We run meals and equipment for hospitals with isolation wards, and we build and repair our own carts. Every meal now costs a nurse a change of protective clothing, so we need a remotely driven food delivery cart.

1. Carry 150 kg in all: 45 kg of meals, drinks and medicine, and 105 kg of heavier stores.
2. Hold at least eight meal trays, each 220 x 225 mm over the rim, 190 x 195 mm at the foot and about 100 mm tall when packed. Patients help themselves, so the highest surface must lie between 850 and 1,100 mm above the floor.
3. A nurse drives it from outside the room, up to 50 m away and out of sight, seeing where it goes and talking with the patient.
4. Travel at 1 m/s, climb 1:12 ramps fully loaded and cross 10 mm door sills.
5. Be no more than 650 mm wide and 600 mm long, and turn round on the spot within a 900 mm circle.
6. Stop from full speed within 1 m, also down a ramp, and stay there with a dead battery. Anyone beside it must be able to stop it, and staff must be able to push a failed cart away.
7. Work 4 hours on a charge and recharge within 3 hours.
8. Withstand wiping with disinfectant several times a shift, and splashes from wet floors.
9. Weigh under 60 kg empty, so that two people can load it into a van.
10. Let our fitters change a wheel on site with hand tools, without opening the body.
11. We will build twelve a year. It should be a middle-priced product: cost matters, but not above safety or easy repair.

**Design reasoning**

**What the ward asks of four wheels**

1. I calculate with 204 kg: 150 kg of load and 54 kg of cart. On a 1:12 ramp the weight pulls back with 166 N. Rolling at 2% adds 40 N, and starting at 1 m/s² adds 204 N.

2. The cart steers by driving its sides at different speeds, with all four wheels driven. Two driven wheels and two castors would turn more easily. But on 178 mm tyres the steady 206 N would then ask 9.2 N m of each motor, above the 8 N m rating of a motor that fits the wheel. Four share it at 4.6 N m, and 9.1 N m while starting uphill.

3. Turning sets the peak. Each tyre carries 500 N, and the contacts lie 509 mm apart across and 330 mm along. At a friction of 0.8, a turn on the spot takes 400 N x 165/303 x 0.089 m = 19 N m a wheel; at 1.1 it takes 27 N m. Rolling adds 1 N m to each. The motors give 28 N m for up to 3 s.

4. The length limit would allow a 420 mm wheelbase, which resists tipping better. On a grippy floor it would need 32 N m a wheel and stall the turn, so I keep 330 mm and guard against tipping in the controls.

**A motor inside each wheel**

5. A 60 mm gearmotor on the 89 mm axle line would reach 119 mm, through a floor whose underside lies at 107 mm. A direct-drive motor in the hub leaves the base free and needs no gears. I buy frameless stators and magnet rings, and turn the aluminium housings.

6. Each wheel runs on a 6201 and a 6203 bearing. In a turn at a friction of 1.1, weight and side force put about 1.4 kN on the 6203, well under its static rating of about 4.8 kN. The fixed axle is hollow for the motor lead. At its clamp it carries 70 N m, about 220 MPa beside its bore and flat. Mild steel would leave a factor of only 1.1, so it is 42CrMo4; fatigue at the notch where the flat ends is still to be worked out.

7. The axle lies in a grooved aluminium block, and an 8 mm steel plate presses on its flat. Four M8 screws at 4.5 N m give 11 kN; on half the flat's width, 3.8 mm, that resists 43 N m before friction helps.

8. Each rear wheel has a spring-applied 15 N m brake, in an arch cut into the side rail. The ramp asks 166 N x 0.089 m = 14.8 N m of their 30 N m. Latching levers release them for pushing, and switches at the levers prevent driving until both are home.

**A base that opens for repair but not for disinfectant**

9. The frame is 20 x 80 mm slotted aluminium profile, 450 x 440 mm outside. A folded steel box would have fewer leak paths, but the slots give 68 threaded places without drilling the rails for them. The price is sealing: 18 silicone plugs at the corners, lined openings and a hollow seal under the deck.

10. The 3 mm steel deck rests on the rails all round. Under 105 kg, evenly spread, it sags about 1.3 mm.

11. The aluminium floor pan carries the electrics. Above each axle pair, a folded steel channel joins the two blocks through the pan, so the wheels' overhang bends steel and not the 3 mm sheet.

**Shelves a patient can reach into**

12. Shelf tops lie at 405, 685 and 965 mm. Four corner posts would support them better, but would stand at the front corners where hands reach in. Two 4 mm side plates toward the rear leave the front open on three sides.

13. The shelves are welded to the plates. Bolted brackets would add crevices to clean, and the welds make a frame that resists sideways sway. The lower shelves overhang the plates by up to 291 mm in front. Flat 3 mm sheet would sag there by an estimated 5 mm under 15 kg, and patients will lean on it. So the edges of all shelves are folded down 25 mm. The lower ones are 2 mm S355, in which 500 N at the middle of the front edge causes about 215 MPa, a factor of 1.7. At a front corner one side edge carries it all, and about twice that stress exceeds the steel's 355 MPa, so the edges must become deeper or thicker. The top one is 3 mm, since its side edges stand 18 mm outside the plates to let a cloth between.

**Seeing, speaking and stopping**

14. The camera, stop button and radio antenna stand on the top shelf; the intercom and receiver hang beneath it. One lead leaves the base and parts at a connector on the right upright. From there a ribbon climbs in a slim cover. Outside the room, the nurse drives with the hand transmitter sold with the receiver, and sees and talks through a 5 GHz tablet that joins the camera's access point.

15. A 36 V, 10 Ah pack gives 360 Wh, or 4.8 h at a mean 75 W. A 40 A fuse and a contactor feed two dual motor controllers, and a converter supplies 12 V. With every coil full on, the 12 V side takes 2.9 of its 5 A.

16. The stop button and both lever switches lie in series with the contactor and brake coils and the controllers' enable inputs. Opening any of them cuts the drives and applies the brakes without software, except a brake held off by its own lever.

17. The control board limits straight push to 10 N m a wheel and starts to 1 m/s². It stops a turn on the spot for 2 s after each 90 degrees. It brakes if the cart pitches 7 degrees, or 3 degrees within 0.1 s.

**Making twelve a year**

- Rails: sawn profile, then milled, drilled or tapped; anodised.
- Deck, corner plates, uprights, shelves and switch panel: laser-cut and powder-coated, the rack after welding. The shelves are folded first, and their corners welded shut and ground. The side edges of the lower ones lie flat on the uprights and are welded to them all round, or disinfectant would creep in between.
- Brackets, channels and battery straps: laser-cut, folded and zinc-plated. Clamp and brake plates stay flat.
- Floor pan: laser-cut 5052, anodised.
- Wheel housings, caps, axles and stator carriers: turned, then milled. Axle blocks: milled.
- Intercom case: printed PA12, since twelve don't pay for a mould.
- Cable cover: sawn PVC profile. Pads and panel gasket: cut foam.
- Hall and control boards: etched and soldered.
- Bought: tyres, motor parts, brakes, bearings, battery, power electronics, camera, radio with its transmitter, tablet, seals, connectors and fasteners.

**Putting it together, and taking it apart**

1. Slide the T-nuts into the rails, fit brackets, brake plates and the wired switch panel, then join the rails with corner plates and silicone.
2. Build the floor with its channels, axle blocks and electrics; screw it under the frame.
3. Lay the seal and close the deck with four M4 screws.
4. Weld and coat the rack, fit its electrics, and lower it onto four loose screws by the open slots in its feet. Fit the other screws and join the connector.
5. Build each wheel on its axle, clamp it from below and plug it in.

A front wheel comes off with four screws and a plug, a rear one with two more for its brake. The deck lifts by its rear edge and leaves forward under the rack.

**Check against the brief**

The changes asked for below are not yet in the model that follows. All of them hold up its release, as does the tilt stop.

1. Load: 15 kg on each shelf and 105 kg on the deck; to be tested. The space under the lowest shelf's edges holds only 37 litres, so bottled water, with its gaps, fills it well below 37 kg. Only stores of over 2.8 kg a litre reach 105 kg, and few are so dense. So usual stores miss the 105 kg: which does the buyer mean, and how bulky are they? For lighter ones both lower shelves must move up: with tops at 680 and 822 mm the trays still fit, and the 91 litres below (450 x 440 x 462 mm) take 105 kg of stores from 1.15 kg a litre. But full shelves over an empty deck would then fall back from about 14 degrees, as far as the tilt stop lets the cart rear, so the anti-tip feet must come first.
2. Trays: met, ten: four on each lower shelf and two on top. With the rows centred on the lower shelves, the rims overhang front and rear by 8 mm, but the feet rest fully. The highest shelf is at 965 mm: met.
3. Control at 50 m: to be tested through ward walls; the Wi-Fi picture is the likely limit. Seeing the way: missed. The lens, 1,014 mm up, faces packed trays that reach 1,065 mm, and even the empty top shelf hides the floor for 7.5 m ahead. A camera at the front edge must be added.
4. Speed and ramp: met by calculation; at 1 m/s uphill a motor gives 4.6 of its 8 N m and takes 11.2 x 1.23 + 3.7 x 0.71 = 16 V of 36 V. Sills: to be tested; at full speed a sill may trip the tilt stop. Its limits have to be worked out, and whether 10 N m a wheel restarts a full cart stopped against a sill.
5. Size: met, 579 x 508 mm, and a turning circle of about 730 mm; feet and sensors that reach out to 600 mm widen it to 834 mm at most, the diagonal of 579 x 600. A half turn fully loaded on a grippy floor: to be tested, since the motors hold their peak for only 3 s. At the programmed 45 degrees a second it would take 4 s in one go, so the control board stops it halfway for 2 s.
6. Stopping: to be tested. Once the brakes bite I calculate 0.3 m on the level and 0.6 m down the ramp on a dry floor, plus about 0.15 m of delay. Holding: met by calculation on a dry floor, with a factor of 2; wet grip is to be tested. Stop button: met, 1 m up and within 0.45 m of every side. Pushing by hand: met straight ahead, with 40 N on the level. Turning a full cart takes 4 x 400 N x 0.165 m = 264 N m, so it needs a dolly or lowerable castors.
7. Running time: 4.8 h by calculation at a mean 75 W; to be tested. Charging: 10 Ah at 6 A takes 1.7 h plus the final taper; to be tested.
8. Cleaning and splashes: to be tested; the sealing depends on careful silicone work.
9. Mass: 54 kg by adding up the parts, without the wires; to be weighed with the feet and sensors asked for below. What they add also counts in the turn: at a friction of 1.1, 6 kg more asks 28.3 N m of the motors' 28, so stronger motors or less grippy tyres are needed.
10. Wheel change: met, with the cart propped up or laid down, since the clamps open downward.
11. Cost: not costed; parts and hours have to be priced.

The main weak spot is tipping. A push of about 77 N back on the top shelf lifts the front of an empty cart (54 x 9.81 x 0.14 / 0.965), as 7.3 kg of uprights and 2.6 kg of brakes draw its centre of mass about 25 mm behind the middle. Anti-tip feet must catch it at both ends, within the 600 mm length; their reach and their clearance over sills and ramps have to be worked out and tested. There is no bumper or obstacle sensor, and the tilt stop's firmware is still to be written and proved. Obstacle sensors at both ends must stop it short of people. The 0.75 m it needs down a ramp (0.6 + 0.15) holds for a dry floor and leaves out their own delay, so they must see beyond the full 1 m that the brief allows for stopping. All additions and the wires must stay within the 6 kg left below 60. Patients will lean on the shelves: the folded edges take 500 N by calculation in the middle but not at a corner, and once strengthened are still to be tested.

design.py (build123d, millimetres) builds the pieces and their assembly, and ends with product, the parts list, where each made piece names the folder of its shop programs. Its other words: bodies: what moves as one, the first standing still; joins: how the copies of a body hold; joints: a tree, each at 0 in the pose drawn; rolls: how it runs on the floor; cables: drawn only; order: each copy with the way it comes from, and how far; show: about six seconds of the product at work; along: threaded on before the wire is fixed; carries: the load of its use; yearly: how many are made in a year; spec: the ratings, loads, sizes and flows of such a product; drives: what moves each axis; tools: tool points with their payload. Part 1 of 3:

FILE: design.py
"""Remotely driven hospital food cart: a slotted-profile base on four hub motors, under a welded rack of three shelves."""

import math

from build123d import *


# ---------------------------------------------------------------- base frame
BASE_W, BASE_L, BASE_Z = 450, 440, 110
RAIL_T, RAIL_H, SLOT_PITCH = 20, 80, 20
RAIL_MID, RAIL_TOP = BASE_Z + RAIL_H / 2, BASE_Z + RAIL_H
INNER_W, INNER_L = BASE_W - 2 * RAIL_T, BASE_L - 2 * RAIL_T
SLOT_ROWS = [SLOT_PITCH * (k - 1.5) for k in range(4)]
SLOT_HALF = [(4.6, 0), (3.1, 1.5), (3.1, 1.8), (5.5, 1.8), (5.5, 3.4), (2.4, 6.5)]  # 20 series V-slot, slot 6: across, deep
VOID_QUARTER = [(6.5, 2.4), (2.7, 6.2), (2.7, 8.2)]  # hollow between two cells
CORE_D, END_TAP = 4.2, 16
VENT_X, VENT_HOLE = 51, 6
WINDOW_W, WINDOW_H, WINDOW_R = 176, 40, 6  # recess for the switch panel
THIN, PLATE = 2, 3  # sheet thicknesses, each bent at a radius of one thickness
EDGE_R = 2
CLEAR = {3: 3.4, 4: 4.5, 5: 5.5, 6: 6.6, 8: 9}
CLINCH_HOLE, STANDOFF_HOLE = 5.4, 4.2

GASKET_W, GASKET_DEEP, GASKET_PROUD = 6, 6, 2.2  # hollow sponge seal in the rails' top slots; 0.04 N/mm close it, 70 N all round
GASKET_GAP = 7  # in the side rails' inner lips, where it turns the corners
DECK_W, DECK_L, DECK_Z = BASE_W - 1, BASE_L - 1, RAIL_TOP
DECK_TOP = DECK_Z + PLATE
DECK_SCREW_X, DECK_SCREW_IN = 12, 11
DECK_SCREWS = [(sx * DECK_SCREW_X, sy * (INNER_L / 2 - DECK_SCREW_IN)) for sy in (-1, 1) for sx in (-1, 1)]
CORNER_W, CORNER_H, CORNER_T, CORNER_COLUMNS = 73, DECK_TOP - BASE_Z, 4, (RAIL_T / 2, 52)
LIP_W, FINGER_NOTCH, FINGER_R = BASE_W - 2 * CORNER_W - 2, (80, 15.5, 3.5), 6  # the deck is lifted by its rear edge, over a notch in the rail
BRACKET_W, BRACKET_LEG, BRACKET_DROP, BRACKET_SCREW_X = 62, 20, 17, 22
BRACKET_SCREW_DOWN = DECK_Z - RAIL_MID - SLOT_ROWS[3]
PAN_W, PAN_L, PAN_Z = BASE_W - 2, BASE_L - 2, BASE_Z - PLATE
PAN_SIDE_SCREWS, PAN_END_SCREWS = (-200, -70, 20, 100), (-180, -60, 60, 180)
DRAIN_D, DRAIN_PITCH = 4, (224, 172)

# ---------------------------------------------------------------- rack
UPRIGHT_T, RACK_W, FOOT_LEAD_IN = 4, BASE_W + 0.4, 1  # the rack is welded over a gauge, with room for its coat
SHELF_TOPS = (405, 685, 965)
SHELF_L, SHELF_Y, TOP_W, TOP_L, SHELF_EDGE = 435, 2.5, 500, 460, 25  # a cloth passes between the top shelf's edges and the uprights
UPRIGHT_H, FOOT_H, BELLY_H = SHELF_TOPS[2] - PLATE - BASE_Z, RAIL_H, 455
FRONT_EDGE, REAR_EDGE = (0, 84, -14), (143, 215, 136)  # y at foot, belly and top
UPRIGHT_COLUMNS = (18, 71, 124)
ARCH_SCREW_Y = 106  # the lowest screw of the rear column stands ahead of the brake's arch, behind the tyre
UPRIGHT_HOLES = [(ARCH_SCREW_Y if (y, row) == (UPRIGHT_COLUMNS[2], SLOT_ROWS[0]) else y, row) for y in UPRIGHT_COLUMNS for row in SLOT_ROWS]
HANGER_COLUMNS, HANGER_MOUTH = UPRIGHT_COLUMNS[:2], 8  # their lowest holes are open below: the rack drops onto these screws
MAST_Y, NOTCH_W, RAIL_NOTCH, MAST_LEAD_D, LINER_T = 108, 10, 23, 5, 1  # way of the leads to the top shelf
COVER_W, COVER_H, COVER_WALL, COVER_PLAY, COVER_FROM, COVER_TOP = 14, 7, 1, 0.7, 330, SHELF_TOPS[2] - 19  # its bore passes a 3-pole PH plug
MAST_X, MAST_FOOT, MAST_BEND = (RACK_W - COVER_H) / 2, RAIL_TOP - 19, 3.1 * MAST_LEAD_D
COUPLING_D, COUPLING_L, COUPLING_Z, CLIP_WALL = 10, 34, 260, 1.2  # M8 connector between base and rack
CLIP_AT, CLIP_ANGLE = (185, MAST_Y + 20), -45  # under the top shelf
CAMERA_Y, CAMERA_D, CAMERA_FOOT_H, BALL_D, BALL_Z = 178, 84, 30, 60, 40
CAMERA_SCREW_X, CAMERA_TAP, CAMERA_HOLE = 25, 11, 14
STOP_AT, STOP_H, ANTENNA_AT, ANTENNA_H = (118, 196), 36, (60, 196), 42  # on the top shelf, beside the camera
INTERCOM_AT, INTERCOM, INTERCOM_WALL, INTERCOM_EAR = (95, 171), (106, 90, 30), 2.5, (59, 29)
INTERCOM_SHALLOW, INTERCOM_RAMP = 16, (-8, 8)  # its left half is flatter
SPEAKER_D, SPEAKER_DEEP, SPEAKER_X, MIKE_D, MIKE_DEEP, MIKE_X = 23, 7, 34, 9.7, 4.5, 13
AMPLIFIER_AT, AMPLIFIER_SOCKET_X, AMPLIFIER_H = (40, -13), 17, 6
RECEIVER_AT, RECEIVER = (-29, -22), (24, 38, 9)
PORT_DOWN, PORT_IN_Y, PORT_OUT_Y, CORES, CORE_PITCH = 8, -26.6, 4, 7, 1.4  # ribbon and camera lead lie in open notches of the case's rim

# ---------------------------------------------------------------- wheel: z runs outward from the middle of the shell, x points at the floor
TYRE_D, TYRE_W, TYRE_CROWN, TYRE_STRETCH, TRACK, WHEELBASE = 178, 40, 24, 3, 517, 330  # the track is taken between the middles of the shells
AXLE_Z = TYRE_D / 2
HUB_D, RIM_D, RIM_Z, FLANGE_D, FLANGE_Z = 126, 136, 22.5, 140, 25
TYRE_Z, CAP_EDGE_Z, CROWN_Z, CAP_ANGLE, BUTTON_D, BUTTON_Z = -4, 22, 31, -24, 14, 30
NOSE_D, NOSE_FLAT_D, SKIRT_Z, CONE_Z, NOSE_Z, CAP_GAP = 120, 44, 17, 20, 27, 0.2  # under the cap
SPOKES, SPOKE_W, SPOKE_OFFSET, SPOKE_SPREAD = 5, 4, 9, 7  # the two spokes of a pair each lean away from its middle line by this angle
SLIT_W, SLIT_FROM, SLIT_R, SLIT_CORNER = 6, 17, 56, 2.5
OPENING_R, OPENING_CORNER, EYE_D = 51, 3.5, 20
# The inside of the wheel
ROTOR_D, ROTOR_BORE, MAGNET_BORE, ROTOR_FROM, BOSS_Z, MAGNETS = 124, 117, 112, -15, 14.5, 30
BEAD_W, BEAD_DEEP = 6, 1.5  # a rib of the tyre lies in a groove of the rim
HOLLOW_D, HOLLOW_Z, BOSS_D, RELIEF_D = 108, 19, 40, 26
TOOTH_ROOM_D, TOOTH_ROOM_Z = 114, 16  # the shell clears the standing teeth by 1.5; the magnet ring seats outside this step
OUTER_BEARING, INNER_BEARING = (12, 32, 10, 18.4), (17, 40, 12, 24.4)  # 6201 and 6203: bore, outside, width, inner ring
SHELL_SEAT_D, COVER_SEAT_D = OUTER_BEARING[1] - 0.02, INNER_BEARING[1] - 0.02  # N7; retaining compound keeps the outer rings fast in warm aluminium
END_FLOAT = 0.2  # between the 6201 and its shoulder, so that the cover screws don't preload the bearings
COVER_PCD, COVER_SCREWS, COVER_TAP, COVER_DRILL, COUNTERSINK_D = (ROTOR_D + RIM_D) / 2, 6, 9, 11, 6.8
SPIGOT_D, SPIGOT_Z, COVER_BOSS_D, LIP_D, LIP_Z = ROTOR_D - 0.04, -21, 46, 34, -26.5
HEX_AF, HEX_Z = 42, -32.5  # drives the brake's disc
COLLAR_D, COLLAR_FROM, COLLAR_TO = 22, -12, -2
INNER_BEARING_Z = COLLAR_FROM - INNER_BEARING[2]
STATOR_D, STATOR_BORE, YOKE_D, STATOR_FROM, STACK, TEETH, COIL_END = 111, 70, 78, -13.5, 28, 27, 3.5
TOOTH_W, TIP_W, TIP_H, COIL_RADII, COIL_W = 5.5, 9, 2, (40, 52.5), (9, 11.8)
PIN_D, PIN_L, PIN_PROUD, PIN_Z = 3, 8, 1.5, 7  # in the stator's keyway: it sets the middle tooth of phase U in line with the middle Hall sensor
CARRIER_D, CARRIER_FLANGE_D, CUP_D, CARRIER_FROM, CARRIER_TO, CARRIER_BORE = STATOR_BORE - 0.08, 74, 54, -17.5, 13.5, 18
WIRE_HOLES, WIRE_HOLE_D, WIRE_HOLE_R, HALL_NOTCH_W, HALL_NOTCH_Z = 12, 7, 21, 14, -5
KEY_W, KEY_L, KEY_Z, KEY_SUNK, KEYWAY_TO = 6, 12, 5.5, 3.5, 11.8  # DIN 6885 A 6 x 6 x 12
SEAT_D, SHANK_D, FLAT_AT, FLAT_L = 16, 15.96, 7, 40
MOUNT_X = INNER_W / 2 - PLATE - 0.5  # the outer end of the axle blocks
AXLE_FROM, AXLE_TO, JOURNAL_FROM = MOUNT_X - TRACK / 2 - FLAT_L, 24, -28
AXLE_PRESS_D, AXLE_BORE, AXLE_BORE_TO, OUTLET_D, OUTLET_Z = CARRIER_BORE + 0.04, 10, -5.5, 7, -7.5
MOUTH_D, MOUTH_L = 10.5, 18
GROOVE_D, GROOVE_W = 16.2, 1.1  # DIN 471 17 x 1
LEAD_IN = 0.5
HALL_T, HALL_RADII, HALL_SPAN, HALL_SCREW_R, HALL_SCREW_ANGLE, HALL_HOLE = 1, (25, 58.5), 44, 31, 32, 3.2
HALL_SENSOR_R, HALL_SENSOR_STEP, HALL_PLUG_R, HALL_TAP, HALL_DRILL = 56, 16, 30, 6.5, 8.5

# ---------------------------------------------------------------- brakes: each lies behind its rear wheel, in an arch of the side rail
BRAKE_D, BRAKE_FROM, BRAKE_BORE, BRAKE_PILOT, BRAKE_PCD, BRAKE_TAP = 104, (INNER_W - TRACK) / 2, 54, 10, 88, 10
DISC_D, DISC_T, DISC_Z, DISC_PLAY = 90, 4, -32.7, 0.2
LEVER, LEVER_Z = (10, 86, 4), -46  # hand release, reached from the rear
RELEASE_SWITCH, PLUNGER_D, PLUNGER_H = (20, 10, 6), 3, 1  # closed only while the lever is home and presses its plunger
BRAKE_LEAD_D, BRAKE_LEAD_Y = 4.5, 90  # four cores: coil and switch
ARCH_Y, ARCH_R = WHEELBASE / 2, BRAKE_D / 2 + 2
YOKE_W, YOKE_DOWN, YOKE_UP, YOKE_SCREWS, YOKE_SCREW_Z = 106, 10, 79, (-35, 20), RAIL_MID + SLOT_ROWS[2]  # the brake plate, about the axle
SLOT_PLUG_L = 8  # silicone in the ends of the rear rail's slots that open into the arches

# ---------------------------------------------------------------- axle mounts: x runs inward from the outer end of the block
BLOCK_L, BLOCK_W, CLAMP_L, CLAMP_GAP, CLAMP_T = 63, 50, 45, 0.5, 8  # the clamp screws at 4.5 N m hold 70 N m on the flat
BLOCK_H = PAN_Z - (AXLE_Z - FLAT_AT + CLAMP_GAP)
CLAMP_Z = AXLE_Z - FLAT_AT - CLAMP_T
CLAMP_SCREWS = [(x, y) for x in (11, 34) for y in (-16, 16)]
BLOCK_SCREWS = [(x, y) for x in (22.5, 54) for y in (-16, 16)]
MEMBER_L, MEMBER_W, MEMBER_H = 2 * MOUNT_X - 1, 62, 22
WHEELS = {"front left": (-1, -1), "front right": (1, -1), "rear left": (-1, 1), "rear right": (1, 1)}
WHEEL_SOCKET_AT, WHEEL_SOCKET_D, WHEEL_SOCKET_H, WHEEL_SOCKET_DROP, WHEEL_PLUG_TAIL = (116, 108), 16, 15, 10, 24

# ---------------------------------------------------------------- electrics
BATTERY, BATTERY_Y, BATTERY_PLUG_Z = (200, 90, 68), -55, 54
PAD, STRAP_PAD, PAD_SET = (190, 80, 3), (36, 16, 3), 2  # foam on all six sides takes a pack of 1 mm more or less
STRAP_X, STRAP_W, STRAP_SPAN, STRAP_FOOT, STRAP_SCREW = 86, 20, BATTERY[1] + 2 * PAD_SET, 22, 62
STOP_W, STOP_DROP, STOP_REACH = 40, 26, BATTERY[0] / 2 + PAD_SET - STRAP_X
STRAP_H = BATTERY[2] + 2 * PAD_SET + THIN
CONTROLLER_X, CONTROLLER_SCREWS, CONTROLLER_TOP = 160, (68, 136), 9.6
PLUGS = {"Power plug": (16, 8, 12), "Motor plug": (20, 8, 12), "Signal plug": (17, 5, 5)}  # length, width, grip
SOCKET_H, PLUG_GRIP = 7, 0.04
CONTROLLER_SOCKETS = {"Power plug": [(-29, 0, 90)], "Motor plug": [(-8, -42, 0), (-8, 42, 180)], "Signal plug": [(22, -42, 0), (22, 42, 180), (-31, 26, 90)]}
EAR_T = 3
UNITS = {"Main fuse": (20, 42, 0, 56), "Contactor": (90, 50, 90, 52), "Terminal strip": (52, 108, 0, 78), "Service fuse": (25, 74, 0, 34), "Converter": (-74, 38, 0, 70),
         "Charge fuse": (-24, 36, 90, 34), "Charge diode": (-166, 100, 0, 40), "Precharge resistor": (166, 90, 0, 40), "Precharge relay": (166, 116, 0, 40),
         "Tilt sensor": (-166, 121, 0, 40)}  # x, y, angle, screw pitch
CONVERTER, FINS, FIN_PITCH, FIN_T, FIN_TOP = (58, 40, 20), 9, 4, 1.5, 25  # the case of a 60 W unit
WAY_PITCH, WAY_ROW = 16, 7
BOARD_AT, BOARD, BOARD_SCREWS, BOARD_HOLE, STANDOFF_L = (-52, 92), (96, 64, 1.6), (88, 56), 3.2, 10
BOARD_Z = PAN_Z + STANDOFF_L
BOARD_SOCKETS = {"supply": (-33, -26), "left drive": (-18, -26), "right drive": (-2, -26), "contactor": (14, -26), "precharge": (30, -26),
                 "left brake": (-31, 26), "pack": (-16, 26), "mast": (8, 26), "right brake": (29, 26), "tilt": (-43, 14)}
PANEL_W, PANEL_H, PANEL_SCREW_X, PANEL_GASKET_T, PANEL_GASKET_SET = 216, 44, 99, 1.5, 1
PANEL_Y = INNER_L / 2 - PANEL_GASKET_SET
PANEL_PARTS = {"Main switch": 52, "Charge socket": 0, "Battery gauge": -52}
PANEL_THREAD, PANEL_HOLES = 22, {22: 22.3, 16: 16.2, 6: 6.5}
PANEL_BACK, STOP_BACK, ANTENNA_BACK = 30, 20, 10
KEYED_PARTS, LUG_W, LUG_R = ("Main switch", "Charge socket"), 3.2, 12.95  # IEC 60947-5-1: a notch keeps what is twisted from turning

# ---------------------------------------------------------------- limits that the control board keeps, whatever the sticks ask
TOP_SPEED, RAMP = 1000, 1000  # mm/s, and mm/s2 to start, stop and reverse; with three full shelves over an empty deck it would tip at 3000
PUSH_TORQUE = 10
TILT_LIMIT, TILT_JUMP, TILT_TIME = 7, 3, 0.1  # degrees of pitch in all (a 1:12 ramp has 4.8), and degrees within so many seconds

# ---------------------------------------------------------------- the load
TRAY, DISH, TUB, CARTON = (220, 225, 32), (176, 180, 44), (120, 100, 35), (44, 120, 38)
TRAYS = ([(x, y, SHELF_TOPS[1]) for y in (-110.5, 115.5) for x in (-113, 108)] + [(x, -65, SHELF_TOPS[2]) for x in (-114, 114)]
         + [(x, y, SHELF_TOPS[0]) for y in (-110.5, 115.5) for x in (-113, 108)])
TRAY_WALL, BOTTLE_D = 2, 60

ON_FLOOR = (Align.CENTER, Align.CENTER, Align.MIN)
HANGING = (Align.CENTER, Align.CENTER, Align.MAX)
UP, DOWN, LEFT, RIGHT, FRONT, REAR = (0, 0, 1), (0, 0, -1), (-1, 0, 0), (1, 0, 0), (0, -1, 0), (0, 1, 0)


def polar(radius, angle):
    return radius * math.cos(math.radians(angle)), radius * math.sin(math.radians(angle))


def face(point, normal, along=None):
    """A place whose z is the normal and whose x runs along."""
    return Location(Plane(point, x_dir=along, z_dir=normal))


def drill_point(d, angle):
    return d / 2 / math.tan(math.radians(angle / 2))


def turned(*outline):
    """The solid that an outline of (radius, z) sweeps about z."""
    with BuildPart() as body:
        with BuildSketch(Plane.XZ):
            Polygon(*outline, align=None)
        revolve(axis=Axis.Z)
    return body.part


def blind_tap(d, pitch, tap, drill):
    """The room of a blind tapped hole that enters at z = 0 and runs up."""
    core = d - pitch
    return turned((0, 0), (d / 2, 0), (d / 2, tap), (core / 2, tap), (core / 2, drill), (0, drill + drill_point(core, 118)))


def bent_section(corners, t):
    """Sheet of thickness t along a middle line, with an inside radius of t at each corner."""
    with BuildSketch() as section:
        with BuildLine():
            FilletPolyline(*corners, radius=1.5 * t)
        trace(line_width=t)
    return section.sketch


# ================================================================ base frame
def rail_outline():
    """The outer edge of the profile as (height, thickness), with its ten slots."""
    slot = [(-u, v) for u, v in SLOT_HALF] + SLOT_HALF[::-1]
    half = [(-RAIL_H / 2, -RAIL_T / 2), *[(row + u, v - RAIL_T / 2) for row in SLOT_ROWS for u, v in slot],
            (RAIL_H / 2, -RAIL_T / 2), *[(RAIL_H / 2 - v, u) for u, v in slot]]
    return half + [(-a, -b) for a, b in half]


def rail_voids():
    half = VOID_QUARTER + [(-a, b) for a, b in VOID_QUARTER[::-1]]
    return [[(k * SLOT_PITCH + a, b) for a, b in half + [(-a, -b) for a, b in half]] for k in (-1, 0, 1)]


def profile(length):
    with BuildPart() as rail:
        with BuildSketch(Plane.YZ):
            Polygon(*rail_outline(), align=None)
            for void in rail_voids():
                Polygon(*void, align=None, mode=Mode.SUBTRACT)
            with Locations(*[(row, 0) for row in SLOT_ROWS]):
                Circle(CORE_D / 2, mode=Mode.SUBTRACT)
        extrude(amount=length / 2, both=True)
    return rail.part


def make_side_rail():
    """The left one; z points into the base."""
    with BuildPart() as rail:
        add(profile(BASE_L))
        with Locations(*[face((end * BASE_L / 2, row, 0), (end, 0, 0)) for end in (-1, 1) for row in SLOT_ROWS]):
            Cylinder(5 / 2, END_TAP, align=HANGING, mode=Mode.SUBTRACT)  # M5 in the core holes
        with Locations(*[(end * (BASE_L - RAIL_T) / 2, RAIL_H / 2, RAIL_T / 2) for end in (-1, 1)]):
            Box(GASKET_GAP, 2 * GASKET_DEEP, RAIL_T - 1, mode=Mode.SUBTRACT)
        with Locations((ARCH_Y, AXLE_Z - RAIL_MID)):
            Hole(ARCH_R)
    return rail.part


def make_right_side_rail():
    mirrored = mirror(make_side_rail(), Plane.XY)
    with BuildPart() as rail:
        add(mirrored)
        with Locations((MAST_Y, RAIL_H / 2)):
            Box(NOTCH_W, 2 * RAIL_NOTCH, RAIL_T, mode=Mode.SUBTRACT)  # cable way, behind the upright
    return rail.part


def make_front_rail():
    with BuildPart() as rail:
        add(profile(INNER_W))
        with Locations((VENT_X, 0)):
            Hole(VENT_HOLE / 2)
    return rail.part


def make_rear_rail():
    """z points out of the base."""
    wide, high, deep = FINGER_NOTCH
    with BuildPart() as rail:
        add(profile(INNER_W))
        with BuildSketch():
            RectangleRounded(WINDOW_W, WINDOW_H, WINDOW_R)
        extrude(amount=RAIL_T, both=True, mode=Mode.SUBTRACT)
        with BuildSketch(Plane.XY.offset(RAIL_T / 2)):
            with Locations((0, RAIL_H / 2)):
                RectangleRounded(wide, 2 * high, FINGER_R)
        extrude(amount=-deep, mode=Mode.SUBTRACT)
    return rail.part


def make_corner_plate():
    with BuildPart() as plate:
        with BuildSketch():
            RectangleRounded(CORNER_W, CORNER_H, EDGE_R, align=(Align.MIN, Align.MIN))
            with Locations(*[(x, RAIL_H / 2 + row) for x in CORNER_COLUMNS for row in SLOT_ROWS]):
                Circle(CLEAR[5] / 2, mode=Mode.SUBTRACT)
        extrude(amount=CORNER_T / 2, both=True)
    return plate.part


def cable_notch(width):
    with BuildSketch() as notch:
        with Locations((RACK_W / 2, MAST_Y)):
            RectangleRounded(2 * (COVER_H + COVER_PLAY), width + 2 * COVER_PLAY, 1)
    return notch.sketch


def make_deck():
    with BuildPart() as deck:
        with BuildSketch():
            RectangleRounded(DECK_W, DECK_L, EDGE_R)
            with Locations((0, BASE_L / 2)):
                RectangleRounded(LIP_W, 2 * CORNER_T, EDGE_R)  # flush with the corner plates
            with Locations(*DECK_SCREWS):
                Circle(CLEAR[4] / 2, mode=Mode.SUBTRACT)
            add(cable_notch(NOTCH_W), mode=Mode.SUBTRACT)
        extrude(amount=PLATE)
    return deck.part


def slot_ring(width):
    """A band along the middle of the rails' top slots."""
    with BuildSketch() as band:
        RectangleRounded(BASE_W - RAIL_T + width, BASE_L - RAIL_T + width, (GASKET_W + width) / 2 + 0.5)
        RectangleRounded(BASE_W - RAIL_T - width, BASE_L - RAIL_T - width, (GASKET_W - width) / 2 + 0.5, mode=Mode.SUBTRACT)
    return band.sketch


def make_deck_gasket():
    """In its free size; the deck squeezes it by a quarter and lands on the rails."""
    with BuildPart() as gasket:
        extrude(slot_ring(GASKET_W), GASKET_DEEP + GASKET_PROUD)  # without its hollow
        chamfer(gasket.edges().group_by(Axis.Z)[-1], 1)
    return gasket.part


def window_band(width, height, radius):
    """From that outline in to the lined window."""
    with BuildSketch() as band:
        RectangleRounded(width, height, radius)
        RectangleRounded(WINDOW_W - 2 * LINER_T, WINDOW_H - 2 * LINER_T, WINDOW_R - LINER_T, mode=Mode.SUBTRACT)
    return band.sketch


def make_window_liner():
    """Closes the slots and hollows that the window cuts."""
    with BuildPart() as liner:
        extrude(window_band(WINDOW_W, WINDOW_H, WINDOW_R), RAIL_T)
    return liner.part


def make_arch_liner():
    with BuildPart() as liner:
        with BuildSketch():
            Circle(ARCH_R)
            Circle(ARCH_R - LINER_T, mode=Mode.SUBTRACT)
            with Locations((0, BASE_Z - AXLE_Z)):
                Rectangle(2 * ARCH_R, ARCH_R, align=(Align.CENTER, Align.MIN), mode=Mode.INTERSECT)
        extrude(amount=RAIL_T / 2, both=True)
    return liner.part


def make_vent_plug():
    return turned((1, 2), (2.5, 2), (3.5, 1), (3.5, 0), (2.95, 0), (2.95, -RAIL_T - 2), (1, -RAIL_T - 2))


BRACKET_LINE = [(THIN / 2, -BRACKET_DROP), (THIN / 2, -THIN / 2), (BRACKET_LEG, -THIN / 2)]


def make_deck_bracket():
    with BuildPart() as bracket:
        extrude(Plane.XZ * bent_section(BRACKET_LINE, THIN), BRACKET_W / 2, both=True)
        with Locations(*[(DECK_SCREW_IN, s * DECK_SCREW_X) for s in (-1, 1)]):
            Hole(CLINCH_HOLE / 2)
        with Locations(*[face((0, s * BRACKET_SCREW_X, -BRACKET_SCREW_DOWN), LEFT) for s in (-1, 1)]):
            Hole(CLEAR[5] / 2)
    return bracket.part


def unit_place(name):
    x, y, angle, _ = UNITS[name]
    return Location((x, y, BASE_Z), angle)


CONTROLLERS = [Location((-CONTROLLER_X, 0, BASE_Z), 180), Location((CONTROLLER_X, 0, BASE_Z))]
MOUNTS = [Location((sx * MOUNT_X, sy * WHEELBASE / 2, 0), 90 + 90 * sx) for sx, sy in WHEELS.values()]
UNIT_FIXINGS = ([unit_place(name) * Pos(s * unit[3] / 2, 0) for name, unit in UNITS.items() for s in (-1, 1)]
                + [place * hole for place in CONTROLLERS for hole in GridLocations(*CONTROLLER_SCREWS, 2, 2)])
STRAP_FIXINGS = [Pos(sx * STRAP_X, BATTERY_Y + sy * STRAP_SCREW, BASE_Z) for sx in (-1, 1) for sy in (-1, 1)]
BOARD_FIXINGS = [Pos(*BOARD_AT) * hole for hole in GridLocations(*BOARD_SCREWS, 2, 2)]
BLOCK_FIXINGS = [mount * Pos(*hole) for mount in MOUNTS for hole in BLOCK_SCREWS]
WHEEL_SOCKETS = [Location((sx * WHEEL_SOCKET_AT[0], sy * WHEEL_SOCKET_AT[1], PAN_Z), 90 * sy) for sx, sy in WHEELS.values()]
PAN_FIXINGS = ([face((s * (BASE_W - RAIL_T) / 2, y, BASE_Z), DOWN, REAR) for s in (-1, 1) for y in PAN_SIDE_SCREWS]
               + [face((x, s * (BASE_L - RAIL_T) / 2, BASE_Z), DOWN, RIGHT) for s in (-1, 1) for x in PAN_END_SCREWS])


def make_floor_pan():
    with BuildPart() as pan:
        with BuildSketch():
            RectangleRounded(PAN_W, PAN_L, EDGE_R)
            for places, d in ((PAN_FIXINGS, CLEAR[5]), (BLOCK_FIXINGS, CLEAR[6]), (UNIT_FIXINGS + STRAP_FIXINGS, CLINCH_HOLE),
                              (BOARD_FIXINGS, STANDOFF_HOLE), (WHEEL_SOCKETS, PANEL_HOLES[WHEEL_SOCKET_D])):
                with Locations(*[(p.position.X, p.position.Y) for p in places]):
                    Circle(d / 2, mode=Mode.SUBTRACT)
            with GridLocations(*DRAIN_PITCH, 2, 2):
                Circle(DRAIN_D / 2, mode=Mode.SUBTRACT)
            with Locations(*[(s * PAN_W / 2, PAN_L / 2) for s in (-1, 1)]):
                RectangleRounded(PAN_W - 2 * MOUNT_X, PAN_L - 2 * (ARCH_Y - ARCH_R), 1, mode=Mode.SUBTRACT)  # for the brakes
        extrude(amount=PLATE)
    return pan.part


MEMBER_LINE = [(s * (MEMBER_W - PLATE) / 2, z) for s, z in ((-1, MEMBER_H), (-1, PLATE / 2), (1, PLATE / 2), (1, MEMBER_H))]
MEMBER_HOLES = [(y, s * (MOUNT_X - x)) for s in (-1, 1) for x, y in BLOCK_SCREWS]


def make_cross_member():
    with BuildPart() as member:
        extrude(Plane.XZ * bent_section(MEMBER_LINE, PLATE), MEMBER_L / 2, both=True)
        with Locations(*MEMBER_HOLES):
            Hole(CLEAR[6] / 2)
    return member.part


def make_axle_block():
    """Hangs from z = 0; the axle lies in the groove of its underside."""
    with BuildPart() as block:
        Box(BLOCK_L, BLOCK_W, BLOCK_H, align=(Align.MIN, Align.CENTER, Align.MAX))
        with BuildSketch(Plane.YZ):
            with Locations((0, AXLE_Z - PAN_Z - SEAT_D / 2)):
                SlotCenterToCenter(SEAT_D, SEAT_D, rotation=90)
        extrude(amount=BLOCK_L, mode=Mode.SUBTRACT)
        chamfer(block.edges().group_by(Axis.Z)[0].filter_by(Axis.X).filter_by_position(Axis.Y, -SEAT_D, SEAT_D), LEAD_IN)
        with Locations(*CLAMP_SCREWS):
            Hole(8 / 2)
        with Locations(*BLOCK_SCREWS):
            Hole(6 / 2)
    return block.part


def make_clamp_plate():
    with BuildPart() as plate:
        with BuildSketch():
            RectangleRounded(CLAMP_L, BLOCK_W + 4, 2 * EDGE_R, align=(Align.MIN, Align.CENTER))
            with Locations(*CLAMP_SCREWS):
                Circle(CLEAR[8] / 2, mode=Mode.SUBTRACT)
        extrude(amount=CLAMP_T)
    return plate.part


def make_brake_plate():
    """Closes the arch from inside; its ears take the brake's torque. The origin lies on the axle."""
    half, rear, step = YOKE_W / 2, INNER_L / 2 - ARCH_Y - 0.3, BASE_Z - AXLE_Z - 0.3
    with BuildPart() as plate:
        with BuildSketch() as outline:
            Polygon((-half, -YOKE_DOWN), (half, -YOKE_DOWN), (half, step), (rear, step), (rear, YOKE_UP), (-half, YOKE_UP), align=None)
            fillet(outline.vertices().group_by(Axis.Y)[0] + outline.vertices().group_by(Axis.Y)[-1], EDGE_R)
            with Locations((0, -SEAT_D / 2)):
                SlotCenterToCenter(SEAT_D, SEAT_D + 2, rotation=90, mode=Mode.SUBTRACT)
            with GridLocations(BRAKE_PCD, 0, 2, 1):
                Circle(CLEAR[6] / 2, mode=Mode.SUBTRACT)  # wide for M5, since the axle centres the brake
            with Locations(*[(y, YOKE_SCREW_Z - AXLE_Z) for y in YOKE_SCREWS]):
                Circle(CLEAR[5] / 2, mode=Mode.SUBTRACT)
        extrude(amount=PLATE / 2, both=True)
    return plate.part


def make_sealant_bead():
    """Fills the floor pan's notch round the brake plate."""
    with BuildPart() as bead:
        Box(INNER_W / 2 - MOUNT_X, 2 * ARCH_R, PLATE, align=(Align.MAX, Align.CENTER, Align.MIN))
        fillet(bead.edges().filter_by(Axis.Z).group_by(Axis.X)[0], 1)
        Box(PLATE, YOKE_W, PLATE, align=(Align.MAX, Align.CENTER, Align.MIN), mode=Mode.SUBTRACT)
    return bead.part


def make_slot_plug(length=SLOT_PLUG_L):
    """z = 0 is the face of the profile."""
    with BuildPart() as plug:
        with BuildSketch(Plane.YZ):
            Polygon(*[(-u, -v) for u, v in SLOT_HALF], *[(u, -v) for u, v in SLOT_HALF[::-1]], align=None)
        extrude(amount=length / 2, both=True)
    return plug.part


def make_corner_plug():
    """Fills a side rail's inner slot where an end rail butts on it, so that the end rail's outer slot doesn't lead into the base."""
    return make_slot_plug(RAIL_T)


# ================================================================ rack
def upright_outline():
    heights, lowest = (FOOT_H, BELLY_H, UPRIGHT_H), RAIL_H / 2 + SLOT_ROWS[0]
    front, rear = list(zip(FRONT_EDGE, heights)), list(zip(REAR_EDGE, heights))
    with BuildSketch() as outline:
        with BuildLine():
            Polyline(front[0], (FRONT_EDGE[0], 0), (REAR_EDGE[0], 0), rear[0])
            ThreePointArc(*rear)
            Line(rear[2], front[2])
            ThreePointArc(*front)
        make_face()
        fillet(outline.vertices().group_by(Axis.Y)[0].sort_by(Axis.X)[0], EDGE_R)
        with Locations((ARCH_Y, AXLE_Z - BASE_Z)):
            Circle(ARCH_R, mode=Mode.SUBTRACT)  # over the brake
        with Locations(*[(y, RAIL_H / 2 + row) for y, row in UPRIGHT_HOLES]):
            Circle(CLEAR[5] / 2, mode=Mode.SUBTRACT)
        flank = [(CLEAR[5] / 2, lowest), (CLEAR[5] / 2, 3), (HANGER_MOUTH / 2, 0)]
        with Locations(*[(y, 0) for y in HANGER_COLUMNS]):
            Polygon(*flank[::-1], *[(-u, v) for u, v in flank], align=None, mode=Mode.SUBTRACT)
    return outline.sketch


def make_upright():
    edge = UPRIGHT_T / 2
    with BuildPart() as upright:
        extrude(upright_outline(), edge, both=True)
        with BuildSketch(Plane.YZ):
            for s in (-1, 1):
                Polygon((0, s * edge), (0, s * (edge - FOOT_LEAD_IN)), (FOOT_LEAD_IN, s * edge), align=None)
        extrude(amount=REAR_EDGE[0], both=True, mode=Mode.SUBTRACT)
    return upright.part


def shelf_sheet(width, length, t):
    """Folded down at all four edges; the corners are welded shut. The flat part's underside lies at z = 0."""
    with BuildPart() as sheet:
        for plane, across, along in ((Plane.XZ, width, length), (Plane.YZ, length, width)):
            half, low = (across - t) / 2, t - SHELF_EDGE
            extrude(plane * bent_section([(-half, low), (-half, t / 2), (half, t / 2), (half, low)], t), along / 2 - 2 * t, both=True)
    return sheet.part


def make_shelf():
    with BuildPart() as shelf:
        add(shelf_sheet(RACK_W, SHELF_L, THIN))
        with BuildSketch():
            with Locations((0, -SHELF_Y)):
                add(cable_notch(COVER_W))
        extrude(amount=SHELF_EDGE, both=True, mode=Mode.SUBTRACT)
    return shelf.part


INTERCOM_EARS = [(s * INTERCOM_EAR[0], s * INTERCOM_EAR[1]) for s in (-1, 1)]
INTERCOM_STUDS = [(INTERCOM_AT[0] + x, INTERCOM_AT[1] + y) for x, y in INTERCOM_EARS]
CAMERA_SCREWS = [(s * CAMERA_SCREW_X, CAMERA_Y) for s in (-1, 1)]


def make_top_shelf():
    with BuildPart() as shelf:
        add(shelf_sheet(TOP_W, TOP_L, PLATE))
        with BuildSketch():
            for places, d in ((CAMERA_SCREWS, CLEAR[4]), ([(0, CAMERA_Y)], CAMERA_HOLE), (INTERCOM_STUDS, 4), ([STOP_AT], PANEL_HOLES[PANEL_THREAD]), ([ANTENNA_AT], PANEL_HOLES[6])):
                with Locations(*places):
                    Circle(d / 2)
            with Locations(STOP_AT):
                Rectangle(LUG_R, LUG_W, align=(Align.MIN, Align.CENTER))
        extrude(amount=PLATE, mode=Mode.SUBTRACT)
    return shelf.part


def make_cable_cover():
    with BuildPart() as cover:
        with BuildSketch():
            Rectangle(COVER_H, COVER_W)
            Rectangle(COVER_H - 2 * COVER_WALL, COVER_W - 2 * COVER_WALL, mode=Mode.SUBTRACT)
        extrude(amount=COVER_TOP - COVER_FROM)
    return cover.part


def make_notch_liner():
    """A slit grommet that fills the notch under the deck's seal, and turns the lead upward."""
    bend_centre = (MAST_X - MAST_BEND - (BASE_W - RAIL_T) / 2, 0, MAST_FOOT + MAST_BEND - RAIL_TOP)
    with BuildPart() as liner:
        Box(RAIL_T, NOTCH_W, RAIL_NOTCH, align=HANGING)
        Box(GASKET_W, NOTCH_W, GASKET_DEEP, align=HANGING, mode=Mode.SUBTRACT)
        with Locations(face(bend_centre, FRONT)):
            Torus(MAST_BEND, MAST_LEAD_D / 2, mode=Mode.SUBTRACT)
    return liner.part


def make_cable_clip():
    """Takes the ribbon."""
    with BuildPart() as clip:
        Box(14, 14, 1.5, align=HANGING)
        Box(5, 12, PORT_DOWN + 3, align=HANGING)
        with BuildSketch(Plane.YZ):
            with Locations((2, -PORT_DOWN)):
                SlotOverall(14, CORE_PITCH + 0.2)
        extrude(amount=6, both=True, mode=Mode.SUBTRACT)
    return clip.part


def make_mast_clip():
    """Its back lies at +x."""
    r = COUPLING_D / 2
    with BuildPart() as clip:
        with BuildSketch():
            Circle(r + CLIP_WALL)
            with Locations((r, 0)):
                Rectangle(CLIP_WALL + 0.3, 16, align=(Align.MIN, Align.CENTER))
            Circle(r - PLUG_GRIP / 2, mode=Mode.SUBTRACT)
            Rectangle(COUPLING_D, COUPLING_D - 1.2, align=(Align.MAX, Align.CENTER), mode=Mode.SUBTRACT)
        extrude(amount=8, both=True)
    return clip.part


def make_mast_socket():
    r = COUPLING_D / 2
    with BuildPart() as shell:
        add(turned((0, 0), (r, 0), (r, 10 - COUPLING_L), (3.2, -COUPLING_L), (0, -COUPLING_L)))
        extrude(keyed(5.5, 5.5), -7, mode=Mode.SUBTRACT)
    return shell.part


def make_mast_plug():
    r = COUPLING_D / 2
    with BuildPart() as plug:
        add(turned((0, 0), (r, 0), (r, COUPLING_L), (0, COUPLING_L)))
        extrude(keyed(5.5 + PLUG_GRIP, 5.5 + PLUG_GRIP), -6)
    return plug.part


def intercom_body(inset):
    length, width, height = INTERCOM
    half, (low, high) = length / 2 - inset, INTERCOM_RAMP
    with BuildPart() as body:
        with BuildSketch(Plane.XZ) as section:
            Polygon((-half, 0), (-half, inset - INTERCOM_SHALLOW), (low + 0.4 * inset, inset - INTERCOM_SHALLOW), (high + 0.4 * inset, inset - height), (half, inset - height), (half, 0), align=None)
            fillet(section.vertices().filter_by_position(Axis.Y, -height, -1), 6 - inset)
        extrude(amount=width / 2 - inset, both=True)
    return body.part


def make_intercom_case():
    """An open box that hangs under the top shelf, with a speaker grille and a microphone port in front; it also covers the receiver and the stop button's contacts."""
    length, width, height = INTERCOM
    front = Plane((0, -width / 2, -height / 2), x_dir=RIGHT, z_dir=FRONT)
    with BuildPart() as case:
        add(intercom_body(0))
        fillet(case.edges().filter_by(lambda edge: edge.bounding_box().size.Y < 1 and edge.center().Z < -1), 2)
        with BuildSketch():
            for x, y in INTERCOM_EARS:
                with Locations((x - math.copysign(5, x), y)):
                    SlotCenterToCenter(10, 12)
            with Locations(*INTERCOM_EARS):
                Circle(CLEAR[4] / 2, mode=Mode.SUBTRACT)
        extrude(amount=-EAR_T)
        add(intercom_body(INTERCOM_WALL), mode=Mode.SUBTRACT)
        with BuildSketch(front):
            with Locations((SPEAKER_X, 0), (MIKE_X, 0)):
                Circle(1.5)
            with Locations((SPEAKER_X, 0)):
                with PolarLocations(6.5, 8):
                    Circle(1.5)
        extrude(amount=-INTERCOM_WALL, mode=Mode.SUBTRACT)
        for side, y, wide in ((1, PORT_IN_Y, CORES * CORE_PITCH + 0.6), (-1, PORT_OUT_Y, 4)):
            with BuildSketch(Plane.YZ):
                with Locations((y, 0)):
                    RectangleRounded(wide, 2 * PORT_DOWN + 4, 1.5)
            extrude(amount=side * length, mode=Mode.SUBTRACT)
    return case.part


# ================================================================ wheel
def spoke_openings():
    """One slit that widens between a pair of spokes, and the three-cornered opening beside it."""
    root, above, below = Pos(SLIT_FROM, SPOKE_OFFSET), (Align.CENTER, Align.MIN), (Align.CENTER, Align.MAX)
    with BuildSketch() as corner:
        Circle(OPENING_R)
        with Locations(root * Rot(Z=SPOKE_SPREAD) * Pos(0, SLIT_W / 2 + SPOKE_W)):
            Rectangle(2 * HUB_D, HUB_D, align=above, mode=Mode.INTERSECT)
        with Locations(Rot(Z=360 / SPOKES) * root * Rot(Z=-SPOKE_SPREAD) * Pos(0, -SLIT_W / 2 - SPOKE_W)):
            Rectangle(2 * HUB_D, HUB_D, align=below, mode=Mode.INTERSECT)
        fillet(corner.vertices(), OPENING_CORNER)
    with BuildSketch() as slit:
        with BuildLine():
            nose = CenterArc((SLIT_FROM, SPOKE_OFFSET), SLIT_W / 2, 90 + SPOKE_SPREAD, 180 - 2 * SPOKE_SPREAD)
            flanks = [PolarLine(nose @ end, SLIT_R, angle) for end, angle in ((0, SPOKE_SPREAD), (1, -SPOKE_SPREAD))]
            Line(flanks[0] @ 1, flanks[1] @ 1)
        make_face()
        Circle(SLIT_R, mode=Mode.INTERSECT)
        fillet(slit.vertices().sort_by(Axis.X)[-2:], SLIT_CORNER)
    return slit.sketch, corner.sketch


CROWN_R = ((HUB_D / 2) ** 2 + (CROWN_Z - CAP_EDGE_Z) ** 2) / (2 * (CROWN_Z - CAP_EDGE_Z))
CAP_BORE = [(NOSE_D / 2 + LEAD_IN, SKIRT_Z), (NOSE_D / 2, SKIRT_Z + LEAD_IN), (NOSE_D / 2, CONE_Z + CAP_GAP), (NOSE_FLAT_D / 2, NOSE_Z + CAP_GAP)]


def make_hub_cap():
    """The open-spoked cap; its skirt is pressed on the nose of the shell, against its shoulder."""
    openings = spoke_openings()
    with BuildPart() as cap:
        with BuildSketch(Plane.XZ):
            with BuildLine():
                Polyline((0, CROWN_Z), (0, NOSE_Z + CAP_GAP), *CAP_BORE[::-1], (HUB_D / 2, SKIRT_Z), (HUB_D / 2, CAP_EDGE_Z))
                RadiusArc((0, CROWN_Z), (HUB_D / 2, CAP_EDGE_Z), CROWN_R)
            make_face()
        revolve(axis=Axis.Z)
        with BuildSketch(Plane.XY.offset(SKIRT_Z)):
            Circle(EYE_D / 2)
            with PolarLocations(0, SPOKES):
                add(openings)
        extrude(amount=CROWN_Z, mode=Mode.SUBTRACT)
    return cap.part


SEAT_FLOOR, NOSE_PRESS_D = BOSS_Z + OUTER_BEARING[2], NOSE_D + 0.1
SHELL_BORE = [(ROTOR_D / 2 + LEAD_IN, -RIM_Z), (ROTOR_D / 2, LEAD_IN - RIM_Z), (ROTOR_D / 2, BOSS_Z), (SHELL_SEAT_D / 2 + LEAD_IN, BOSS_Z),
              (SHELL_SEAT_D / 2, BOSS_Z + LEAD_IN), (SHELL_SEAT_D / 2, SEAT_FLOOR), (RELIEF_D / 2, SEAT_FLOOR), (RELIEF_D / 2, SEAT_FLOOR + 0.5)]
SHELL_RIM = [(BUTTON_D / 2 - 2, BUTTON_Z), (BUTTON_D / 2, BUTTON_Z - 2), (BUTTON_D / 2, NOSE_Z), (NOSE_FLAT_D / 2, NOSE_Z),
             (NOSE_PRESS_D / 2 - LEAD_IN, CONE_Z), (NOSE_PRESS_D / 2, CONE_Z - LEAD_IN), (NOSE_PRESS_D / 2, SKIRT_Z), (RIM_D / 2 - LEAD_IN, SKIRT_Z),
             (RIM_D / 2, SKIRT_Z - LEAD_IN), (RIM_D / 2, -RIM_Z)]
COVER_HOLES = [polar(COVER_PCD / 2, 360 / COVER_SCREWS * k) for k in range(COVER_SCREWS)]


def make_wheel_shell():
    with BuildPart() as shell:
        add(turned(*SHELL_BORE, (0, SHELL_BORE[-1][1]), (0, BUTTON_Z), *SHELL_RIM))
        with Locations((0, 0, TYRE_Z - BEAD_W / 2)):
            add(ring(RIM_D - 2 * BEAD_DEEP, FLANGE_D, BEAD_W), mode=Mode.SUBTRACT)
        for d, floor in ((TOOTH_ROOM_D, TOOTH_ROOM_Z), (HOLLOW_D, HOLLOW_Z)):  # room for the teeth, and for the coil ends
            with BuildSketch(Plane.XY.offset(BOSS_Z)):
                Circle(d / 2)
                Circle(BOSS_D / 2, mode=Mode.SUBTRACT)
            extrude(amount=floor - BOSS_Z, mode=Mode.SUBTRACT)
        with Locations(*[(*hole, -RIM_Z) for hole in COVER_HOLES]):
            add(blind_tap(3, 0.5, COVER_TAP, COVER_DRILL), mode=Mode.SUBTRACT)
    return shell.part


COVER_BORE = [(COVER_SEAT_D / 2 + LEAD_IN, COLLAR_FROM), (COVER_SEAT_D / 2, COLLAR_FROM - LEAD_IN), (COVER_SEAT_D / 2, INNER_BEARING_Z),
              (LIP_D / 2, INNER_BEARING_Z), (LIP_D / 2, HEX_Z)]
COVER_INSIDE = [(COVER_BOSS_D / 2, COLLAR_FROM), (COVER_BOSS_D / 2, SPIGOT_Z), (SPIGOT_D / 2 - 0.3, SPIGOT_Z), (SPIGOT_D / 2, SPIGOT_Z - 0.3),
                (SPIGOT_D / 2, -RIM_Z), (FLANGE_D / 2, -RIM_Z), (FLANGE_D / 2, LEAD_IN - FLANGE_Z)]
COVER_OUTSIDE = [(HEX_AF / 2, HEX_Z), (COVER_BOSS_D / 2 + 1, HEX_Z + 1), (COVER_BOSS_D / 2 + 1, LIP_Z), (COVER_BOSS_D / 2 + 2.5, -FLANGE_Z), (FLANGE_D / 2 - LEAD_IN, -FLANGE_Z)]


def make_motor_cover():
    with BuildPart() as cover:
        add(turned(*COVER_BORE[::-1], *COVER_INSIDE, *COVER_OUTSIDE[::-1]))
        with BuildSketch(Plane.XY.offset(HEX_Z)):
            Circle(COVER_BOSS_D)
            RegularPolygon(HEX_AF / 2, 6, major_radius=False, mode=Mode.SUBTRACT)
        extrude(amount=LIP_Z - HEX_Z, mode=Mode.SUBTRACT)
        with Locations(*[face((*hole, -FLANGE_Z), DOWN) for hole in COVER_HOLES]):
            CounterSinkHole(CLEAR[3] / 2, COUNTERSINK_D / 2, counter_sink_angle=90)
    return cover.part


AXLE_SHANK = [(SHANK_D / 2 - LEAD_IN, AXLE_FROM), (SHANK_D / 2, AXLE_FROM + LEAD_IN), (SHANK_D / 2, JOURNAL_FROM), (INNER_BEARING[0] / 2, JOURNAL_FROM + 1),
              (INNER_BEARING[0] / 2, COLLAR_FROM), (COLLAR_D / 2, COLLAR_FROM)]
NOSE_SHOULDER = BOSS_Z - END_FLOAT

AXLE_NOSE = [(OUTER_BEARING[0] / 2 - LEAD_IN, AXLE_TO), (OUTER_BEARING[0] / 2, AXLE_TO - LEAD_IN), (OUTER_BEARING[0] / 2, NOSE_SHOULDER), (AXLE_PRESS_D / 2 - LEAD_IN, NOSE_SHOULDER),
             (AXLE_PRESS_D / 2, NOSE_SHOULDER - LEAD_IN), (AXLE_PRESS_D / 2, COLLAR_TO), (COLLAR_D / 2, COLLAR_TO)]


def make_axle():
    with BuildPart() as axle:
        add(turned((0, AXLE_BORE_TO + drill_point(AXLE_BORE, 140)), (AXLE_BORE / 2, AXLE_BORE_TO), (AXLE_BORE / 2, AXLE_FROM + MOUTH_L + 0.1),
                   (MOUTH_D / 2, AXLE_FROM + MOUTH_L), (MOUTH_D / 2, AXLE_FROM), *AXLE_SHANK, *AXLE_NOSE[::-1], (0, AXLE_TO)))
        with BuildSketch(Plane.XY.offset(INNER_BEARING_Z)):
            Circle(COLLAR_D / 2)
            Circle(GROOVE_D / 2, mode=Mode.SUBTRACT)
        extrude(amount=-GROOVE_W, mode=Mode.SUBTRACT)
        with Locations((FLAT_AT, 0, AXLE_FROM)):
            Box(SEAT_D, SEAT_D, FLAT_L, align=(Align.MIN, Align.CENTER, Align.MIN), mode=Mode.SUBTRACT)
        with BuildSketch(Plane.YZ.offset(CARRIER_BORE / 2 - KEY_SUNK)):
            with Locations((0, KEY_Z)):
                SlotOverall(KEY_L, KEY_W, rotation=90)
        extrude(amount=KEY_W, mode=Mode.SUBTRACT)
        with BuildSketch(Plane.YZ):
            with Locations((0, OUTLET_Z)):
                Circle(OUTLET_D / 2)  # the wires leave the bore here
        extrude(amount=COLLAR_D, mode=Mode.SUBTRACT)
    return axle.part


CARRIER_CUP = [(CUP_D / 2, CARRIER_FROM), (CUP_D / 2, COLLAR_TO), (CARRIER_BORE / 2 + LEAD_IN, COLLAR_TO), (CARRIER_BORE / 2, COLLAR_TO + LEAD_IN), (CARRIER_BORE / 2, CARRIER_TO)]
CARRIER_SEAT = [(CARRIER_D / 2 - LEAD_IN, CARRIER_TO), (CARRIER_D / 2, CARRIER_TO - 1), (CARRIER_D / 2, STATOR_FROM), (CARRIER_FLANGE_D / 2, STATOR_FROM), (CARRIER_FLANGE_D / 2, CARRIER_FROM)]
WIRE_HOLE_PLACES = [polar(WIRE_HOLE_R, 360 / WIRE_HOLES * k) for k in range(WIRE_HOLES)]
PIN_HOLE_D, PIN_SUNK = PIN_D - 0.02, PIN_L - PIN_PROUD
PIN_DRILL = (2.8, PIN_SUNK + 0.5)  # the reamer stops short of its point
HALL_SCREWS = [polar(HALL_SCREW_R, s * HALL_SCREW_ANGLE) for s in (-1, 1)]


def make_stator_carrier():
    with BuildPart() as carrier:
        add(turned(*CARRIER_CUP, *CARRIER_SEAT))
        with Locations(*WIRE_HOLE_PLACES):
            Hole(WIRE_HOLE_D / 2)
        Box(KEYWAY_TO, KEY_W, 2 * STACK, align=(Align.MIN, Align.CENTER, Align.CENTER), mode=Mode.SUBTRACT)
        with Locations((0, 0, HALL_NOTCH_Z)):
            Box(CARRIER_FLANGE_D, HALL_NOTCH_W, STACK, align=(Align.MIN, Align.CENTER, Align.MAX), mode=Mode.SUBTRACT)
        with Locations(*[(*hole, CARRIER_FROM) for hole in HALL_SCREWS]):
            add(blind_tap(3, 0.5, HALL_TAP, HALL_DRILL), mode=Mode.SUBTRACT)
        with Locations(face((CARRIER_D / 2, 0, PIN_Z), LEFT)):
            d, deep = PIN_DRILL
            add(turned((0, 0), (PIN_HOLE_D / 2, 0), (PIN_HOLE_D / 2, PIN_SUNK), (d / 2, PIN_SUNK), (d / 2, deep), (0, deep + drill_point(d, 118))), mode=Mode.SUBTRACT)
    return carrier.part


def make_hall_board():
    with BuildPart() as board:
        with BuildSketch() as sector:
            with BuildLine():
                arcs = [CenterArc((0, 0), radius, -HALL_SPAN, 2 * HALL_SPAN) for radius in HALL_RADII]
                for end in (0, 1):
                    Line(arcs[0] @ end, arcs[1] @ end)
            make_face()
            fillet(sector.vertices(), 1.5)
            with Locations(*HALL_SCREWS):
                Circle(HALL_HOLE / 2, mode=Mode.SUBTRACT)
        extrude(amount=HALL_T)
    return board.part


def make_tyre():
    """Solid rubber, drawn in its free size, then stretched over the rim and bonded; its inner side is rebated for the cover."""
    bore, rebate = (RIM_D - TYRE_STRETCH) / 2, (FLANGE_D - TYRE_STRETCH) / 2
    with BuildPart() as tyre:
        with BuildSketch(Plane.XZ):
            with Locations((TYRE_D / 2 - TYRE_CROWN, TYRE_Z)):
                Ellipse(TYRE_CROWN, TYRE_W / 2)
            Rectangle(2 * bore, 2 * TYRE_W, mode=Mode.SUBTRACT)
            with Locations((0, -RIM_Z)):
                Rectangle(2 * rebate, TYRE_W, align=(Align.CENTER, Align.MAX), mode=Mode.SUBTRACT)
            with Locations((bore, TYRE_Z)):
                Rectangle(2 * BEAD_DEEP, BEAD_W)
        revolve(axis=Axis.Z)
    return tyre.part


def stator_laminations():
    with BuildSketch() as sheet:
        Circle(YOKE_D / 2)
        with PolarLocations(STATOR_D / 2, TEETH):
            Rectangle((STATOR_D - YOKE_D) / 2 + 1, TOOTH_W, align=(Align.MAX, Align.CENTER))
            Rectangle(TIP_H, TIP_W, align=(Align.MAX, Align.CENTER))
        Circle(STATOR_D / 2, mode=Mode.INTERSECT)
        Circle(STATOR_BORE / 2, mode=Mode.SUBTRACT)
        Rectangle(STATOR_BORE / 2 + PIN_PROUD + 0.5, PIN_D + 0.04, align=(Align.MIN, Align.CENTER), mode=Mode.SUBTRACT)  # keyway
    return sheet.sketch


def make_stator():
    with BuildPart() as stator:
        extrude(stator_laminations(), STACK)
    return stator.part


def make_winding():
    """27 coils of 24 turns, four wires of 0.5 in hand, and the ring of jumpers that links them."""
    with BuildPart() as coil:
        with BuildSketch(Plane.XY.offset(-COIL_END)):
            Polygon(*[(r, s * w / 2) for s in (-1, 1) for r, w in list(zip(COIL_RADII, COIL_W))[::-s]], align=None)
        extrude(amount=STACK + 2 * COIL_END)
        chamfer(coil.edges().filter_by(lambda edge: edge.bounding_box().size.X > 1), 2)
        Box(STATOR_D, TOOTH_W, STACK, align=(Align.MIN, Align.CENTER, Align.MIN), mode=Mode.SUBTRACT)
    with BuildPart() as winding:
        with BuildSketch(Plane.XY.offset(STACK + 0.5)):
            Circle(YOKE_D / 2 + 2.5)
            Circle(YOKE_D / 2 - 0.5, mode=Mode.SUBTRACT)
        extrude(amount=2.5)
        with PolarLocations(0, TEETH):
            add(coil.part)
    return winding.part


def make_rotor():
    with BuildPart() as rotor:
        with BuildSketch():
            Circle(ROTOR_BORE / 2)
            with PolarLocations(MAGNET_BORE / 2, MAGNETS):
                Rectangle(ROTOR_D - MAGNET_BORE, 1, mode=Mode.SUBTRACT)
            Circle(MAGNET_BORE / 2, mode=Mode.SUBTRACT)
        extrude(amount=BOSS_Z - ROTOR_FROM)
        add(ring(ROTOR_BORE - 0.2, ROTOR_D - 0.08, BOSS_Z - ROTOR_FROM))
    return rotor.part


def make_key():
    with BuildPart() as key:
        with BuildSketch(Plane.YZ):
            SlotOverall(KEY_L, KEY_W, rotation=90)
        extrude(amount=KEY_W)
    return key.part


def make_stator_pin():
    """ISO 2338."""
    r = PIN_D / 2
    return turned((0, 0), (r - 0.3, 0), (r, 0.3), (r, PIN_L - 0.3), (r - 0.3, PIN_L), (0, PIN_L))


def make_brake_body():
    """Magnet, springs, armature and end plate of the bought brake; its bore rides on the axle."""
    pilot, room = BRAKE_FROM + BRAKE_PILOT, DISC_D / 2 + 1
    with BuildPart() as body:
        add(turned((SEAT_D / 2 + LEAD_IN, BRAKE_FROM), (BRAKE_D / 2 - LEAD_IN, BRAKE_FROM), (BRAKE_D / 2, BRAKE_FROM + LEAD_IN), (BRAKE_D / 2, LIP_Z), (BRAKE_BORE / 2, LIP_Z),
                   (BRAKE_BORE / 2, DISC_Z + DISC_T + DISC_PLAY), (room, DISC_Z + DISC_T + DISC_PLAY), (room, DISC_Z - DISC_PLAY), (BRAKE_BORE / 2, DISC_Z - DISC_PLAY),
                   (BRAKE_BORE / 2, DISC_Z - 3), (SEAT_D, DISC_Z - 3), (SEAT_D, pilot), (SEAT_D / 2 + 0.02, pilot), (SEAT_D / 2 + 0.02, BRAKE_FROM + LEAD_IN)))
        with BuildSketch(Plane.XY.offset(LEVER_Z)):
            SlotCenterPoint((0, (BRAKE_D / 2 + LEVER[1] - LEVER[0] / 2) / 2), (0, BRAKE_D / 2), LEVER[0])
        extrude(amount=LEVER[2])
        with Locations((0, 0, BRAKE_FROM)):
            with GridLocations(0, BRAKE_PCD, 1, 2):
                Cylinder(5 / 2, BRAKE_TAP, align=ON_FLOOR, mode=Mode.SUBTRACT)
    return body.part


def make_release_switch():
    """Sealed microswitch on the brake's rim, beside the lever; it is wired into the brake's lead."""
    length, height, width = RELEASE_SWITCH
    with BuildPart() as switch:
        with BuildSketch(Plane.XY.offset(LEVER_Z - PLUNGER_H)):
            with Locations((0, BRAKE_D / 2)):
                RectangleRounded(length, 2 * height, 1)
            Circle(BRAKE_D / 2, mode=Mode.SUBTRACT)
        extrude(amount=-width)
        with Locations((0, (BRAKE_D + height) / 2, LEVER_Z)):
            Cylinder(PLUNGER_D / 2, PLUNGER_H, align=HANGING)
    return switch.part


def make_brake_disc():
    with BuildPart() as disc:
        with BuildSketch():
            Circle(DISC_D / 2)
            RegularPolygon(HEX_AF / 2 + 0.03, 6, major_radius=False, mode=Mode.SUBTRACT)
        extrude(amount=DISC_T)
    return disc.part


def make_circlip():
    with BuildPart() as clip:
        with BuildSketch():
            with Locations((-0.4, 0)):
                Circle(10)
            with Locations((10, -2.7), (10, 2.7)):
                Circle(2)
                Circle(0.85, mode=Mode.SUBTRACT)
            Circle(GROOVE_D / 2, mode=Mode.SUBTRACT)
            Rectangle(15, 1.6, align=(Align.MIN, Align.CENTER), mode=Mode.SUBTRACT)
        extrude(amount=1)
    return clip.part


# ================================================================ electrics
STRAP_LINE = [(s * x, z) for s in (-1, 1) for x, z in [(STRAP_SPAN / 2 + STRAP_FOOT, THIN / 2), ((STRAP_SPAN + THIN) / 2, THIN / 2), ((STRAP_SPAN + THIN) / 2, STRAP_H - THIN / 2)][::-s]]
